Subject: Hand valve for our KF25 pump lines

We build vacuum drying and packing lines and need a manual butterfly valve with a KF25 flange at each end, to open, throttle and shut roughing and vent lines. We expect to take 3,000 a year.

The flanges follow ISO 2861: 40 mm outside, 3 mm rim, 15 degree back, recess 26.2 x 2.5 mm, neck no more than 28 mm. Our clamps are 18 mm wide and reach 40 mm from the pipe's axis. The valve may be 75 mm long between flange faces. It may reach 45 mm from the pipe's axis, except on the handle side, where it has 90 mm. The handle may reach 150 mm from its turning axis. The valve hangs in the line, so keep it under 1.3 kg.

The gas is air or nitrogen, from 0.05 mbar up to 14 bar if a purge regulator fails. Lines that can see that pressure have outer rings and bolted clamps. Shut, the valve must hold from either side, at -5 to 80 °C. Open, it should leave at least 150 mm² free.

Operators wear gloves and have one hand free. The valve must lock open, half open and shut, and show its position from across the room. Hoses get dragged over these lines, so a sideways knock of 100 N on the handle must not turn a locked valve. Releasing it should take no more than 40 N and turning it no more than 80 N. Our fitters renew seals once a year with hand tools.

We are aiming at a works cost of 60 euros. Our valve maker has a machine shop, sheet metal and welding, and finishing. It buys castings, springs, forgings, plastic and rubber mouldings, extrusions and standard fasteners from regular suppliers.

**Design reasoning**

**What the line asks**

The highest load is the failed regulator. I design for 16 bar, a little over the 14 asked. On a disc of about 24 mm that is 452 mm² x 1.6 MPa = 720 N, from either side. The handle must resist 100 N sideways. I set the limit at 13 N m about the stem, which is 112 N on a 116 mm lever.

**Getting a rubber seat into a KF25 body**

A one-piece body is the cheapest shell, but everything must enter through the flange, where the recess is 26.2 mm wide. A seat with a 5 mm wall, slid straight in, would then leave a 16 mm bore: 201 mm², less 80 for a 5 mm disc, is 121 mm². That misses the 150 asked, and folding a larger seat in through the flange is awkward work for a yearly change. An O-ring on the disc's rim saves the wall, but needs a tilted stem or a disc screwed to its stem, with threads in the vacuum.

So I split the body across the pipe, on the plane of the stem, and trap the seat between the halves. The disc and stem can then be one piece. The split costs a bolted joint, but the seat seals that too. The four body screws pass through plain holes into nuts, so the two halves are the same piece.

Each half is 33.5 mm long, giving 67 mm between faces. The neck is 28 mm outside and 23 mm inside. The body starts to widen 13 mm behind the flange face, and the clamp needs 9.

The plates are 10 mm thick and 78 mm across, with four M6 screws on a 66.5 mm circle. The 10 mm heads reach 38.25 mm from the axis, just inside the edge. Gas on the 34.2 mm seat pocket pushes the halves apart with 919 mm² x 1.6 MPa = 1.5 kN. At 8 N m each screw pulls about 8 / (0.2 x 0.006) = 6.7 kN, so the plates stay metal to metal.

I choose 304. Aluminium would be lighter, but the mass limit allows steel, and its harder sealing faces dent less when the line is opened. Turning a half from 80 mm bar takes about 1.35 kg of steel for a piece of about 0.4 kg. With 6,000 halves a year and a 60 euro aim, I have them forged and then machine the working faces. The blank needs draft and machining stock. A casting could save more machining, but a pore through the 2.5 mm neck would leak.

**Seat and disc**

The seat is compression-moulded silicone. FKM passes less gas, but costs more and stiffens sooner in the cold. At 0.05 mbar I accept silicone's permeation.

The seat is moulded 21.2 mm wide and closes to 19, a tenth. Its outside is 33.5 mm in a 34.2 mm pocket. The rubber first fills that room, then crowns inwards. A 2 mm rim on each side sits in a groove round a 26 mm lip, so vacuum cannot draw the seat into the bore.

The disc's spherical rim is 24 mm against a 23 mm moulded bore. Bolted up, I estimate a bite of 1.1 mm a side, still to be tested.

The moulded wall and width are also the low limits, and seats below them are sorted out. With 0.15 mm less wall and a low width too, a seat may hold only about 13 bar in the cold. If the hold follows the bite, the 0.15 mm alone brings that to 13 x 1.1 / 0.95 = 15 bar. The upper limits allow 0.15 mm more wall.

The disc's web is 5 mm thick. Shut at 16 bar, each bearing takes 360 N, 12 mm beyond the centre of the pressure on its half. That bends the middle of the web to about 45 MPa. Strength would allow less, but 1.5 mm roundings on both edges already reduce the spherical band to about 2 mm.

The stem is 11.95 mm and runs in an 18 mm PTFE bush. The lower pivot must stay short so that the seat can be stretched over it. Only 4.7 mm of it bears fully: 360 / (11.95 x 4.7) = 6.4 MPa on average, and more at the edge. PTFE would creep there, so the lower cup is PVDF. Its floor lies 0.1 mm under the pivot and takes a push on the handle. Both pieces are turned from rod, and they also line up the halves.

**A lock that a hose cannot knock out**

A sprung ball detent is cheap, but 13 N m at a radius of about 12 mm is over 1 kN, which would cam the ball out. A lever with a squeeze trigger over a notched plate locks well, but a hose pressing on the trigger frees it. I use a rod that slides across a hub on the stem. Its tip enters holes in a fixed sleeve at 0, 45 and 90 degrees. The operator pulls the knob, swings it and lets go. A sideways knock loads the tip across its axis and does not push it back. The rod lies along the pipe when the valve is open and across it when shut, so it is also the indicator.

The tip is 6.2 mm: 1,060 N on 30 mm² is 35 MPa in shear, with about 75 MPa of bending at its root. The 9.9 mm rod bends most in the hub's guide, where 112 N x 108 mm gives 127 MPa. Both are acceptable in 304, which yields at 190 MPa or more.

The spring has 2.5 active coils of 1.1 mm wire at a mean diameter of 12.5 mm. With a shear modulus of 70 GPa that is 2.6 N/mm. From 17 mm free it is fitted at 10.5 and pulled to 7, so it gives 17 to 26 N. A pull of 3.5 mm clears the tip by 0.8 mm before a step on the rod stops it.

The sleeve is a separate turned piece, because a lock ring forged on the body would be cut in two by the joint. It stands on a flat across both plates, and two legs straddle them to carry the torque. The rod runs over its cutaway and keeps it down, so it needs no screws. The ends of the cutaway stop the swing.

Sleeve, hub and rod are turned 304, then milled where needed. The square socket in the hub is broached into an undercut.

The knob is phenolic moulded over a brass insert, which keeps the hand off hot steel. Screws, nuts and the set screw are bought.

A finger in a work glove takes up to about 25 mm. With a 32.5 mm ball on a rod 61.5 mm from the pipe's axis, only 5 mm would be left above a clamp, and a swing could pinch the finger there. So the rod runs at 77.5 mm and the knob is 22 mm thick all round, as the rod can roll. That leaves 26.5 mm. Behind the knob's head is a 17 mm waist, so that gloved fingers can pull without slipping. A 32 mm catalogue ball would reach 93.5 mm from the axis, which is too far. At the rod's height, 112 N bends the stem's square to about 35 MPa.

**Putting it together**

1. Pass the greased stem through the seat and stretch the seat over the pivot.
2. Add bush and cup, lay the set in one half, close the other half and tighten the four screws crosswise.
3. Put threadlocker on the set screw and start it in the hub. Put the spring on the rod, feed the rod through the hub and screw on the knob, with threadlocker on the rod's thread too.
4. With the rod pulled back, slide the hub into the sleeve. Push the handle on the stem.
5. Tighten the set screw through the sleeve's lower hole, at half stroke.

**Check against the brief**

- Flanges: met, to the ISO 2861 sizes: 40 mm outside, 3 mm rim, 15 degree back, 26.2 x 2.5 mm recess. The neck is drawn at its 28 mm limit, so its tolerance must go downwards only.
- Clamps: met. The rod passes 72.5 mm from the pipe's axis. The knob's underside is at 66.5 mm, 26.5 mm above a clamp that happens to lie below it, so a gloved finger should pass, to be tried with the operators' gloves.
- Length: met, 67 mm of 75.
- Room round the pipe: met, 39 mm of 45, and 88.5 mm of 90 to the top of the knob.
- Handle reach: met, 135 mm of 150 with the rod pulled.
- Mass: met, about 1.24 kg of 1.3.
- Free area: expected. A 14 mm high strip of the 23 mm bore is 301 mm²; less 70 for the web and a little for corners, that is about 225. The crowned seat takes some of it. With the largest seat, hot, I expect about 175, to be confirmed.
- 0.05 mbar: to be tested.
- 14 bar shut: not shown, to be tested. By the estimate above, the smallest seat let through holds about 15 bar in the cold, which is too close for a guess and below my 16. The mould must be tuned on first articles, and sorting may make seats dearer.
- Temperature: the materials suit the range; sealing at both ends is to be tested.
- Locking in three positions, visible: met. The tip has about 1.4 degrees of play each way and the sleeve's legs add half a degree.
- 100 N knock: met by calculation, at 112 N sideways on the knob's centre. The rod's 127 MPa leaves room for a hit on the knob's far end.
- Lock against a hooked hose: missed. A hose that hooks the knob and pulls it outwards can still free the lock. Behind a shut valve that could let 14 bar loose on someone, so before release the lock must be changed until no plain pull frees it but one gloved hand still can. To be worked out is a second motion, such as a roll of the knob before the pull, that springs back by itself in all three positions and stays within the 40 N.
- Release under 40 N: to be tested. The spring takes 26 N and friction comes on top. The operator must pull before swinging, because side load jams the rod. One hand does both on the same knob; its grip in gloves is to be tested too.
- Turning under 80 N: to be tested. I estimate 33 N greased with the smallest seat and 66 N with the largest, hot. Dry, it may reach 112 N and miss, so the seat must stay greased. Before release the grease must be shown to last from one seal change to the next; if it doesn't, the seat needs a slicker rubber, as less bite would cost hold at 14 bar.
- Yearly seal change: the work needs two hex keys and a spanner, so that is met. A year's seat life is to be tested, above all in hot lines.
- 60 euros: not costed. That takes suppliers' prices and machining times, before release. The shared forging, silicone seat and screwless sleeve serve it.

One set screw holds the whole handle on the stem. It gets threadlocker, renewed at every yearly seal change, because the handle comes off for that. The model doesn't have the changed lock yet: it still has the one that a plain pull frees.

design.py (build123d, millimetres) builds the pieces and their assembly, and ends with product, the parts list, where each made piece names the folder of its shop programs. Its other words: bodies: what moves as one, the first standing still; joins: how the copies of a body hold; joints: a tree, each at 0 in the pose drawn; after: joints that move first; holds_by: the pair that keeps a setting, or hand, or load; stops: copies that meet at the end of a range; springs: their two ends; order: each copy with the way it comes from, and how far; show: about six seconds of the product at work; stands: false if it is held, hung or bolted down; mounted: what a wall, door or bench holds; part_of: the larger machine; yearly: how many are made in a year; spec: the ratings, loads, sizes and flows of such a product; aside: pushed off its place meanwhile; tolerances: datums, sizes and fits that matter, by piece.

FILE: design.py
"""Manual KF25 butterfly valve with a pull handle that locks open, half open and shut."""
from math import cos, radians, sin, sqrt, tan

from build123d import *


# Line flange, ISO 2861 KF25
KF_D, KF_RIM, KF_TAPER = 40, 3, 15
RECESS_D, RECESS_DEPTH = 26.2, 2.5
NECK_D, BORE_D = 28, 23

# Body half: z from the joint face along the pipe, y along the stem
BODY_D, PLATE_T, HALF_L = 78, 10, 33.5
BOSS_D, BOSS_TOP, CONE_TOP = 51, 14.5, 19
NECK_FILLET, FLANGE_FILLET, ROOT_FILLET, EDGE_ROUND = 2, 1.5, 0.4, 0.4
EDGE = 0.3
FLAT = 36
BOLT_CIRCLE, BOLT_HOLE_D, BOLT_ANGLES = 66.5, 6.6, (45, 135, 225, 315)
POCKET_D, POCKET_DEPTH = 34.2, 9.5
LIP_D, GROOVE_W, GROOVE_DEPTH, GROOVE_FILLET = 26, 4, 11.5, 0.5  # the lip's face seals, its flank keys the seat against vacuum
STEM_HOLE_D, CHANNEL_END_R = 12.6, 6
SLOT_W, SLOT_DEPTH = GROOVE_W, 7.5  # a relief that leaves the bush a square shoulder
RIM_BACK = HALF_L - KF_RIM
NECK_TOP = RIM_BACK - (KF_D - NECK_D) / 2 * tan(radians(KF_TAPER))
BOLTS = [(BOLT_CIRCLE / 2 * cos(radians(a)), BOLT_CIRCLE / 2 * sin(radians(a))) for a in BOLT_ANGLES]

# Disc: z along the stem from the pipe's axis
DISC_D, DISC_T, RIM_ROUND = BORE_D + 1, 5, 1.5  # shut, the rim presses into the seat all round
SHOULDER, WEB_H, WEB_FILLET = 9.8, 14, 3
STEM_D, STEM_TOP, STEM_CHAMFER = 11.95, 50, 0.8
PIVOT_END, PIVOT_ROUND = 20, 0.8  # short and round, so that the seat can be pulled over it
SQUARE, SQUARE_L, SQUARE_PLAY = 9.5, 12, 0.1

# Seat, as moulded, stem bush and pivot cup
SEAT_D, SEAT_W = 33.5, 21.2  # squeezed by a tenth, it bears on the pocket's wall and crowns toward the disc
SEAT_TOLERANCE = 0.3  # upwards only, on the outside diameter, and half of it on the wall, which sets the disc's bite; SEAT_W is a low limit too
SEAT_RIM_D, SEAT_RIM_W = LIP_D - 0.5, SEAT_W + 2 * (GROOVE_DEPTH - POCKET_DEPTH)  # the rims hug the lips and shut no air in
SEAT_FLAT = SHOULDER - 0.7  # the disc's shoulders press into the flats
SEAT_HOLE_D, SEAT_FILLET = 11.2, 0.5
BUSH_D, BUSH_BORE, BUSH_START, BUSH_L = 14, 12.1, 14.5, 18
CUP_FLOOR = PIVOT_END + 0.1  # takes a push on the handle
BUSH_END = BUSH_START + BUSH_L
CUP_DEPTH = CUP_FLOOR - BUSH_START
CUP_L = CUP_DEPTH + CHANNEL_END_R

# Index sleeve and hub: z from the body's flat
SLEEVE_D, SLEEVE_BORE, SLEEVE_H, SLEEVE_ROUND = 30, 23.2, 50.5, 0.8
LEG_L, LEG_GAP = 4.5, 2 * PLATE_T + 0.2
ROD_Z, SCREW_Z = 41.5, 9  # the rod runs high, so that a gloved finger passes between knob and clamp
STROKE = 90
LOCK_ANGLES = (0, STROKE / 2, STROKE)
LOCK_HOLE_D, ACCESS_D, HOLE_CHAMFER = 6.8, 7.5, 0.7
HUB_D, HUB_GAP, HUB_TOP, HUB_CHAMFER = 23, 0.5, 51, 0.5
SPIGOT_D, SPIGOT_TOP, SOCKET_TOP = 13.5, STEM_TOP - SQUARE_L - FLAT, 13.5
PILOT_D, PILOT_TOP, UNDERCUT_D = 9.7, 17, 13.8  # the broach runs out into the undercut and its chips fall free
CAVITY_D, CAVITY_FLOOR = 14, -5.5

# Pull rod: x from the stem's axis
GUIDE_D, ROD_PLAY = 10, 0.1
ROD_D, COLLAR_D = GUIDE_D - ROD_PLAY, CAVITY_D - ROD_PLAY
TIP_D, TIP_END, TIP_CHAMFER = 6.2, 14, 0.5
COLLAR_FRONT, COLLAR_T, STEP_D, PULL = 9, 4, 10.8, 3.5
STOP_D = 9.4  # lands on the sleeve's wall around a lock hole
THREAD_D, THREAD_PITCH, THREAD_L = 8, 1.25, 12  # M8
RELIEF_D, RELIEF_L, THREAD_CHAMFER = 6.2, 2.5, 0.9
STOP_FRONT = sqrt(SLEEVE_BORE**2 - (STOP_D - 2 * EDGE)**2) / 2
COLLAR_BACK = COLLAR_FRONT - COLLAR_T
STEP_END = CAVITY_FLOOR + PULL
CUTAWAY_Z = ROD_Z - GUIDE_D / 2 - HUB_GAP  # the rod passes over it and keeps the sleeve down
CUTAWAY_FILLET = 5  # at the root of each stop
SPRING_D, SPRING_WIRE, SPRING_COILS, SPRING_FREE = 13.6, 1.1, 2.5, 17
SPRING_L = COLLAR_BACK - CAVITY_FLOOR

# Knob and insert: z from the knob's centre toward the hub
LEVER, KNOB_D, KNOB_END = 116, 22, -15.5
HEAD_END, HEAD_ROUND = -3, 6
GRIP_D, GRIP_END, GRIP_ROUND = 17, 0, 1.5  # gloved fingers pull behind the head
MOUTH_D, MOUTH_Z = 10.4, 14.4
INSERT_D, INSERT_L, INSERT_TOP = 12, 20, 12.5
INSERT_CORE_D, INSERT_TAPPED, INSERT_DRILLED = 6.8, 14, 17
WAIST_D, WAIST_W, WAIST_Z = 10.5, 3, 0
ROD_SHOULDER = INSERT_TOP - LEVER
ROD_END = ROD_SHOULDER - THREAD_L

# Fasteners in A2: ISO 4762, ISO 4032 and ISO 4026
BOLT_D, BOLT_L, HEAD_D, HEAD_H, KEY_AF, KEY_DEPTH, SCREW_CHAMFER = 6, 25, 10, 6, 5, 3.3, 0.6
DIMPLE_D, DIMPLE_DEPTH = 4, 0.3
NUT_AF, NUT_H, NUT_CHAMFER, NUT_MOUTH_D = 10, 5.2, 1.1, 6.75
SCREW_D, SCREW_L, SCREW_KEY_AF, SCREW_KEY_DEPTH = 6, 6, 3, 2.3  # reached through the sleeve at half stroke

DRILL_POINT = 140
UP = (Align.CENTER, Align.CENTER, Align.MIN)
DOWN = (Align.CENTER, Align.CENTER, Align.MAX)


def point_length(d):
    return d / 2 / tan(radians(DRILL_POINT / 2))


def corner(sketch, u, v):
    return sketch.vertices().sort_by_distance((u, v))[0]


def sleeve_wall(angle, z):
    """Tangent plane on the sleeve, where the tip points at that angle of the handle."""
    out = Vector(1, 0, 0).rotate(Axis.Z, -angle)
    return Plane(out * SLEEVE_D / 2 + (0, 0, z), x_dir=(0, 0, 1), z_dir=out)


SLEEVE_HOLES = [(sleeve_wall(a, ROD_Z), LOCK_HOLE_D) for a in LOCK_ANGLES] + [(sleeve_wall(STROKE / 2, SCREW_Z), ACCESS_D)]


def make_body_half():
    with BuildPart() as half:
        with BuildSketch(Plane.XZ) as section:
            Polygon((POCKET_D / 2, 0), (BODY_D / 2, 0), (BODY_D / 2, PLATE_T), (BOSS_D / 2, PLATE_T),
                    (BOSS_D / 2, BOSS_TOP), (NECK_D / 2, CONE_TOP), (NECK_D / 2, NECK_TOP), (KF_D / 2, RIM_BACK),
                    (KF_D / 2, HALF_L), (RECESS_D / 2, HALF_L), (RECESS_D / 2, HALF_L - RECESS_DEPTH),
                    (BORE_D / 2, HALF_L - RECESS_DEPTH), (BORE_D / 2, POCKET_DEPTH), (POCKET_D / 2, POCKET_DEPTH), align=None)
            with Locations((LIP_D / 2, 0)):
                RectangleRounded(GROOVE_W, GROOVE_DEPTH, GROOVE_FILLET, align=Align.MIN, mode=Mode.SUBTRACT)
            for d, z in (POCKET_D, 0), (BODY_D, 0), (BODY_D, PLATE_T), (KF_D, HALF_L), (BORE_D, POCKET_DEPTH), (LIP_D, POCKET_DEPTH):
                chamfer(corner(section, d / 2, z), EDGE)
            fillet([corner(section, BOSS_D / 2, BOSS_TOP), corner(section, KF_D / 2, RIM_BACK)], EDGE_ROUND)
            fillet(corner(section, BOSS_D / 2, PLATE_T), ROOT_FILLET)
            fillet(corner(section, NECK_D / 2, CONE_TOP), NECK_FILLET)
            fillet(corner(section, NECK_D / 2, NECK_TOP), FLANGE_FILLET)
        revolve()
        # Half of the seats for bush and cup, and of the stem's way out
        with BuildSketch():
            RectangleRounded(BUSH_D, 2 * (CUP_FLOOR + CHANNEL_END_R), CHANNEL_END_R)
            Rectangle(BUSH_D, BUSH_END, align=(Align.CENTER, Align.MIN))
            Rectangle(STEM_HOLE_D, BODY_D / 2, align=(Align.CENTER, Align.MIN))
            split(bisect_by=Plane.YZ)
        revolve(axis=Axis.Y, mode=Mode.SUBTRACT)
        with BuildSketch():
            with Locations((0, BUSH_END - SLOT_W / 2)):
                SlotCenterToCenter(BUSH_D, SLOT_W)
        extrude(amount=SLOT_DEPTH, mode=Mode.SUBTRACT)
        split(bisect_by=Plane.XZ.offset(-FLAT))
        with Locations(*BOLTS):
            Hole(BOLT_HOLE_D / 2)
    return half.part


def make_seat():
    with BuildPart() as seat:
        Cylinder(SEAT_D / 2, SEAT_RIM_W)
        with Locations(Plane.XY.offset(SEAT_W / 2), Plane.YX.offset(SEAT_W / 2)):
            Cylinder(SEAT_RIM_D / 2, GROOVE_DEPTH, align=UP, mode=Mode.SUBTRACT)
        fillet(seat.edges().filter_by(GeomType.CIRCLE), SEAT_FILLET)
        # The bore has a flat for each shoulder of the disc
        with BuildSketch():
            Circle(BORE_D / 2)
            Rectangle(SEAT_D, 2 * SEAT_FLAT, mode=Mode.INTERSECT)
        extrude(amount=GROOVE_DEPTH, both=True, mode=Mode.SUBTRACT)
        # Undersize holes seal on stem and pivot; bush and cup back them
        with Locations(Plane.XZ.offset(SEAT_D / 2), Plane.ZX.offset(SEAT_D / 2)):
            CounterBoreHole(SEAT_HOLE_D / 2, BUSH_D / 2, SEAT_D / 2 - BUSH_START)
    return seat.part


def make_disc():
    with BuildPart() as disc:
        with BuildSketch(Plane.XZ) as section:
            Circle(DISC_D / 2)
            Rectangle(DISC_D, 2 * SHOULDER, align=(Align.MIN, Align.CENTER), mode=Mode.INTERSECT)
            with Locations((0, -PIVOT_END)):
                Rectangle(STEM_D / 2, PIVOT_END + STEM_TOP, align=Align.MIN)
            chamfer(corner(section, STEM_D / 2, STEM_TOP), STEM_CHAMFER)
            fillet(corner(section, STEM_D / 2, -PIVOT_END), PIVOT_ROUND)
        revolve()
        # The ball is thinned to a web; its rim stays spherical, and every edge that wipes the seat is rounded
        with BuildSketch(Plane.YZ):
            with GridLocations(DISC_D + DISC_T, 0, 2, 1):
                RectangleRounded(DISC_D, WEB_H, WEB_FILLET)
        extrude(amount=DISC_D, both=True, mode=Mode.SUBTRACT)
        rim = disc.faces().filter_by(GeomType.SPHERE).edges()
        fillet(rim.filter_by_position(Axis.Z, EDGE - SHOULDER, SHOULDER - EDGE), RIM_ROUND)
        # Four flats, each with a lead-in for the hub
        flat = (SQUARE - SQUARE_PLAY) / 2
        with BuildSketch(Plane.XZ, Plane.YZ):
            Polygon((flat, STEM_TOP - SQUARE_L), (STEM_D, STEM_TOP - SQUARE_L), (STEM_D, STEM_TOP),
                    (flat - STEM_CHAMFER, STEM_TOP), (flat, STEM_TOP - STEM_CHAMFER), align=None)
            mirror(about=Plane.YZ)
        extrude(amount=STEM_D, both=True, mode=Mode.SUBTRACT)
    return disc.part


def make_bush():
    with BuildPart() as bush:
        Cylinder(BUSH_D / 2, BUSH_L, align=UP)
        Hole(BUSH_BORE / 2)
    return bush.part


def make_pivot_cup():
    with BuildPart() as cup:
        Cylinder(BUSH_D / 2, CUP_L, align=DOWN)
        fillet(cup.edges().sort_by(Axis.Z)[0], CHANNEL_END_R)
        Hole(BUSH_BORE / 2, CUP_DEPTH)
    return cup.part


def make_index_sleeve():
    # The cutaway's two ends stop the rod, open and shut
    with BuildPart() as cutaway:
        with Locations((ROD_D / 2, -ROD_D / 2, CUTAWAY_Z)):
            Box(SLEEVE_D, SLEEVE_D, SLEEVE_H, align=(Align.MAX, Align.MIN, Align.MIN))
        fillet(cutaway.edges().group_by(Axis.Z)[0], CUTAWAY_FILLET)
    with BuildPart() as sleeve:
        with Locations((0, 0, -LEG_L)):
            Cylinder(SLEEVE_D / 2, LEG_L + SLEEVE_H, align=UP)
        fillet(sleeve.edges().filter_by(GeomType.CIRCLE), SLEEVE_ROUND)
        Hole(SLEEVE_BORE / 2)
        Box(LEG_GAP, 2 * SLEEVE_D, LEG_L, align=DOWN, mode=Mode.SUBTRACT)
        add(cutaway.part, mode=Mode.SUBTRACT)
        for wall, d in SLEEVE_HOLES:
            with Locations(wall):
                CounterSinkHole(d / 2, d / 2 + HOLE_CHAMFER, SLEEVE_D / 4, 90)
    return sleeve.part


def make_hub():
    with BuildPart() as hub:
        with BuildSketch(Plane.YZ) as section:
            Polygon((SPIGOT_D / 2, HUB_GAP), (HUB_D / 2, HUB_GAP), (HUB_D / 2, HUB_TOP), (0, HUB_TOP),
                    (0, PILOT_TOP), (UNDERCUT_D / 2, PILOT_TOP), (UNDERCUT_D / 2, SOCKET_TOP), (PILOT_D / 2, SOCKET_TOP),
                    (PILOT_D / 2, SPIGOT_TOP), (SPIGOT_D / 2, SPIGOT_TOP), align=None)
            chamfer(section.vertices().group_by(Axis.X)[-1], HUB_CHAMFER)
        revolve()
        Box(SQUARE, SQUARE, SOCKET_TOP, align=UP, mode=Mode.SUBTRACT)
        with Locations(Plane.YZ.offset(HUB_D / 2)):
            with Locations((0, ROD_Z)):
                CounterBoreHole(GUIDE_D / 2, CAVITY_D / 2, HUB_D / 2 - CAVITY_FLOOR)
            with Locations((0, SCREW_Z)):
                Hole(SCREW_D / 2, HUB_D / 2)
    return hub.part


def make_pull_rod():
    steps = [(THREAD_D, ROD_END, ROD_SHOULDER - RELIEF_L), (RELIEF_D, ROD_SHOULDER - RELIEF_L, ROD_SHOULDER),
             (ROD_D, ROD_SHOULDER, STEP_END), (STEP_D, STEP_END, COLLAR_BACK),
             (COLLAR_D, COLLAR_BACK, COLLAR_FRONT), (STOP_D, COLLAR_FRONT, STOP_FRONT), (TIP_D, STOP_FRONT, TIP_END)]
    with BuildPart() as rod:
        with BuildSketch() as section:
            for d, start, end in steps:
                with Locations((start, 0)):
                    Rectangle(end - start, d / 2, align=Align.MIN)
            chamfer(corner(section, ROD_END, THREAD_D / 2), THREAD_CHAMFER)
            chamfer(corner(section, TIP_END, TIP_D / 2), TIP_CHAMFER)
            for x, d in (COLLAR_BACK, COLLAR_D), (COLLAR_FRONT, COLLAR_D), (STOP_FRONT, STOP_D):
                chamfer(corner(section, x, d / 2), EDGE)
        revolve(axis=Axis.X)
    return rod.part


def make_spring():
    with BuildPart() as spring:
        Cylinder(SPRING_D / 2, SPRING_L, align=UP)
        Hole(SPRING_D / 2 - SPRING_WIRE)
    return spring.part


def insert_outside():
    with BuildPart() as slug:
        with Locations((0, 0, INSERT_TOP)):
            Cylinder(INSERT_D / 2, INSERT_L, align=DOWN)
        with BuildSketch(Plane.XY.offset(WAIST_Z)):
            Circle(INSERT_D)
            Circle(WAIST_D / 2, mode=Mode.SUBTRACT)
        extrude(amount=WAIST_W, mode=Mode.SUBTRACT)
    return slug.part


def make_knob_insert():
    with BuildPart() as insert:
        add(insert_outside())
        with Locations((0, 0, INSERT_TOP)):
            CounterBoreHole(INSERT_CORE_D / 2, THREAD_D / 2, INSERT_TAPPED, INSERT_DRILLED)
        with Locations((0, 0, INSERT_TOP - INSERT_DRILLED)):
            Cone(0, INSERT_CORE_D / 2, point_length(INSERT_CORE_D), align=DOWN, mode=Mode.SUBTRACT)
    return insert.part


def make_knob():
    with BuildPart() as knob:
        with BuildSketch(Plane.XZ) as section:
            Polygon((0, KNOB_END), (KNOB_D / 2, KNOB_END), (KNOB_D / 2, HEAD_END), (GRIP_D / 2, GRIP_END),
                    (GRIP_D / 2, MOUTH_Z), (0, MOUTH_Z), align=None)
            fillet(corner(section, KNOB_D / 2, KNOB_END), HEAD_ROUND)
            for d, z in (KNOB_D, HEAD_END), (GRIP_D, GRIP_END), (GRIP_D, MOUTH_Z):
                fillet(corner(section, d / 2, z), GRIP_ROUND)
        revolve()
        with Locations((0, 0, MOUTH_Z)):
            Hole(MOUTH_D / 2, MOUTH_Z - INSERT_TOP)
        add(insert_outside(), mode=Mode.SUBTRACT)
    return knob.part


def make_body_screw():
    with BuildPart() as screw:
        Cylinder(HEAD_D / 2, HEAD_H, align=UP)
        Cylinder(BOLT_D / 2, BOLT_L, align=DOWN)
        ends = screw.edges().filter_by(GeomType.CIRCLE).sort_by(Axis.Z)
        chamfer([ends[0], ends[-1]], SCREW_CHAMFER)
        with Locations((0, 0, -BOLT_L)):
            Cone(DIMPLE_D / 2, DIMPLE_D / 4, DIMPLE_DEPTH, align=UP, mode=Mode.SUBTRACT)
        with BuildSketch(Plane.XY.offset(HEAD_H)):
            RegularPolygon(KEY_AF / 2, 6, major_radius=False)
        extrude(amount=-KEY_DEPTH, mode=Mode.SUBTRACT)
    return screw.part


def make_nut():
    with BuildPart() as nut:
        Cylinder(0.6 * NUT_AF, NUT_H, align=UP)
        chamfer(nut.edges().filter_by(GeomType.CIRCLE), NUT_CHAMFER)
        with BuildSketch():
            RegularPolygon(NUT_AF / 2, 6, major_radius=False, rotation=30)
        extrude(amount=NUT_H, mode=Mode.INTERSECT)
        with Locations(Plane.XY.offset(NUT_H), Plane.YX):
            CounterSinkHole(BOLT_D / 2, NUT_MOUTH_D / 2, counter_sink_angle=120)
    return nut.part


def make_set_screw():
    with BuildPart() as screw:
        Cylinder(SCREW_D / 2, SCREW_L, align=DOWN)
        chamfer(screw.edges().sort_by(Axis.Z)[0], SCREW_CHAMFER)
        with BuildSketch():
            RegularPolygon(SCREW_KEY_AF / 2, 6, major_radius=False)
        extrude(amount=-SCREW_KEY_DEPTH, mode=Mode.SUBTRACT)
    return screw.part


# The pipe runs along x and the stem stands up; the valve is open
PIPE_Z = BODY_D / 2
HANDLE_Z = PIPE_Z + FLAT
LEVER_Z = HANDLE_Z + ROD_Z

if __name__ == "__main__":
    half, screw, nut = make_body_half(), make_body_screw(), make_nut()
    front = Pos(0, 0, PIPE_Z) * Plane.YZ.location
    back = Rot(0, 0, 180) * front
    grip = Pos(-LEVER, 0, LEVER_Z) * Plane.YZ.location
    assembly = Compound(children=[
        front * half,  # Body half-1
        back * half,  # Body half-2
        front * make_seat(),  # Seat-1
        Pos(0, 0, PIPE_Z) * make_disc(),  # Disc-1
        Pos(0, 0, PIPE_Z + BUSH_START) * make_bush(),  # Bush-1
        Pos(0, 0, PIPE_Z - BUSH_START) * make_pivot_cup(),  # Pivot cup-1
        *[back * Pos(x, y, PLATE_T) * screw for x, y in BOLTS],  # Body screw
        *[front * Rot(0, 0, a) * Pos(BOLT_CIRCLE / 2, 0, PLATE_T) * nut for a in BOLT_ANGLES],  # Nut
        Pos(0, 0, HANDLE_Z) * make_index_sleeve(),  # Index sleeve-1
        Pos(0, 0, HANDLE_Z) * make_hub(),  # Hub-1
        Pos((SQUARE - SQUARE_PLAY) / 2 + SCREW_L, 0, HANDLE_Z + SCREW_Z) * Plane.YZ.location * make_set_screw(),  # Set screw-1
        Pos(0, 0, LEVER_Z) * make_pull_rod(),  # Pull rod-1
        Pos(CAVITY_FLOOR, 0, LEVER_Z) * Plane.YZ.location * make_spring(),  # Spring-1
        grip * make_knob_insert(),  # Knob insert-1
        grip * make_knob(),  # Knob-1
    ])

STEEL = {"material": "stainless steel 304", "finish": "polished stainless steel"}
A2 = {**STEEL, "finish": "stainless steel"}
PULLED = ["Pull rod-1", "Knob insert-1", "Knob-1"]
product = {
    "name": "KF25 manual butterfly valve",
    "yearly": 3000,
    "pieces": {
        "Body half": {"folder": "body_half", **STEEL},
        "Seat": {"folder": "seat", "material": "silicone", "finish": "#d8d4cc rubber"},  # 70 Shore A; drawn as moulded, not as squeezed
        "Disc": {"folder": "disc", **STEEL},
        "Bush": {"folder": "bush", "material": "PTFE", "finish": "white plastic"},
        "Pivot cup": {"folder": "pivot_cup", "material": "PVDF", "finish": "white plastic"},
        "Index sleeve": {"folder": "index_sleeve", **STEEL},
        "Hub": {"folder": "hub", **STEEL},
        "Pull rod": {"folder": "pull_rod", **STEEL, "threads": [
            {"male": True, "d": THREAD_D, "pitch": THREAD_PITCH, "from": [ROD_END, 0, 0], "to": [ROD_SHOULDER - RELIEF_L, 0, 0]}]},
        "Spring": {"folder": "spring", "material": "stainless steel 304", "finish": "stainless steel"},
        "Knob insert": {"folder": "knob_insert", "material": "brass C360", "finish": "brass", "threads": [
            {"male": False, "d": THREAD_D, "pitch": THREAD_PITCH, "from": [0, 0, INSERT_TOP], "to": [0, 0, INSERT_TOP - INSERT_TAPPED]}]},
        "Knob": {"folder": "knob", "material": "bakelite", "finish": "black plastic"},
        "Body screw": {"bought": f"ISO4762 M{BOLT_D}x{BOLT_L}", **A2},
        "Nut": {"bought": f"ISO4032 M{BOLT_D}", **A2},
        "Set screw": {"bought": f"ISO4026 M{SCREW_D}x{SCREW_L}", **A2},
    },
    "bodies": {"body": ["Body half-1"], "stem": ["Disc-1", "Hub-1", "Set screw-1", "Spring-1"], "rod": PULLED},
    "joins": [["Knob-1", "Knob insert-1", "overmould"]],  # the set screw and the rod's thread also take threadlocker
    "joints": [
        {"name": "swing", "type": "hinge", "on": "body", "moves": "stem", "at": [0, 0, PIPE_Z], "axis": [0, 0, -1],
         "range": [0, STROKE], "after": {"pull": PULL}, "holds_by": ["Pull rod-1", "Index sleeve-1"]},  # between the three holes only the seat's friction holds
        {"name": "pull", "type": "slide", "on": "stem", "moves": "rod", "at": [0, 0, LEVER_Z], "axis": [-1, 0, 0], "range": [0, PULL]},
    ],
    "stops": [
        {"joint": "swing", "at": 0, "between": ["Pull rod-1", "Index sleeve-1"]},
        {"joint": "swing", "at": STROKE, "between": ["Pull rod-1", "Index sleeve-1"]},
        {"joint": "pull", "at": 0, "between": ["Pull rod-1", "Index sleeve-1"]},
        {"joint": "pull", "at": PULL, "between": ["Pull rod-1", "Hub-1"]},
    ],
    "springs": [{"copy": "Spring-1", "from": ["stem", [CAVITY_FLOOR, 0, LEVER_Z]], "to": ["rod", [COLLAR_BACK, 0, LEVER_Z]]}],
    "order": [
        {"put": ["Body half-2"]},
        {"group": "trim", "steps": [
            {"put": ["Disc-1"]},
            {"put": ["Seat-1"], "from": [0, 0, 1], "travel": 70},  # slid down the stem, then stretched over the pivot
            {"put": ["Bush-1"], "from": [0, 0, 1], "travel": 35},
            {"put": ["Pivot cup-1"], "from": [0, 0, -1], "travel": 15}]},
        {"put": ["@trim"], "from": [1, 0, 0], "travel": 20},
        {"put": ["Body half-1"], "from": [1, 0, 0], "travel": 20},
        {"put": [f"Body screw-{i + 1}" for i in range(len(BOLTS))], "from": [-1, 0, 0], "travel": 30},
        {"put": [f"Nut-{i + 1}" for i in range(len(BOLTS))], "from": [1, 0, 0], "travel": 10},
        {"group": "handle", "steps": [
            {"put": ["Hub-1"]},
            {"put": ["Set screw-1"], "from": [1, 0, 0], "travel": 10},  # only started here; tightened last, through the sleeve at half stroke
            {"put": ["Spring-1"], "from": [1, 0, 0], "travel": 25},
            {"put": ["Pull rod-1"], "from": [1, 0, 0], "travel": 130},  # guide, collar, tip and hub run in PTFE grease, packed round the spring
            {"group": "grip", "steps": [{"put": ["Knob insert-1"]}, {"put": ["Knob-1"], "from": [-1, 0, 0], "travel": 25}]},  # moulded round the insert, not pushed on
            {"put": ["@grip"], "from": [-1, 0, 0], "travel": 20},
            {"put": ["Index sleeve-1"], "from": [0, 0, -1], "travel": 56, "aside": {copy: [-PULL, 0, 0] for copy in PULLED}}]},
        {"put": ["@handle"], "from": [0, 0, 1], "travel": 25},
    ],
    "show": [
        {"move": {"pull": PULL}, "seconds": 0.5}, {"move": {"swing": STROKE}, "seconds": 1.4}, {"move": {"pull": 0}, "seconds": 0.4},
        {"move": {"pull": PULL}, "seconds": 0.5}, {"move": {"swing": STROKE / 2}, "seconds": 0.9}, {"move": {"pull": 0}, "seconds": 0.4},
        {"move": {"pull": PULL}, "seconds": 0.5}, {"move": {"swing": 0}, "seconds": 0.9}, {"move": {"pull": 0}, "seconds": 0.4},
    ],
    "tolerances": {"Seat": {"features": [{"at": [SEAT_D / 2, 0, 0], "size": [0, SEAT_TOLERANCE]}]}},
    "stands": False,
    "mounted": ["Body half-1", "Body half-2"],
    "part_of": "vacuum line",
    "spec": {
        "mates": [["Body half-1", "KF25 flange", [HALF_L, 0, PIPE_Z], [1, 0, 0]],
                  ["Body half-2", "KF25 flange", [-HALF_L, 0, PIPE_Z], [-1, 0, 0]]],
        "vacuum": ["Body half-1", "Body half-2", "Seat-1", "Disc-1"],
        "wetted": ["Body half-1", "Body half-2", "Seat-1", "Disc-1"],
        "meets": ["air", "N2"], "mbar": 0.01, "bar": 16, "range_c": [-9, 93], "grams": 1240,  # over 1.5 bar the line's KF joints need outer rings and bolted clamps
        "flows": [{"of": "air", "bar": 16, "in": [HALF_L - 4, 0, PIPE_Z], "out": [4 - HALF_L, 0, PIPE_Z],
                   "open": {"swing": 0}, "shut": {"swing": STROKE}}],
        "loads": [{"in": "Body half-1", "bar": 16}, {"joint": "swing", "newton_metres": 13}],
    },
}
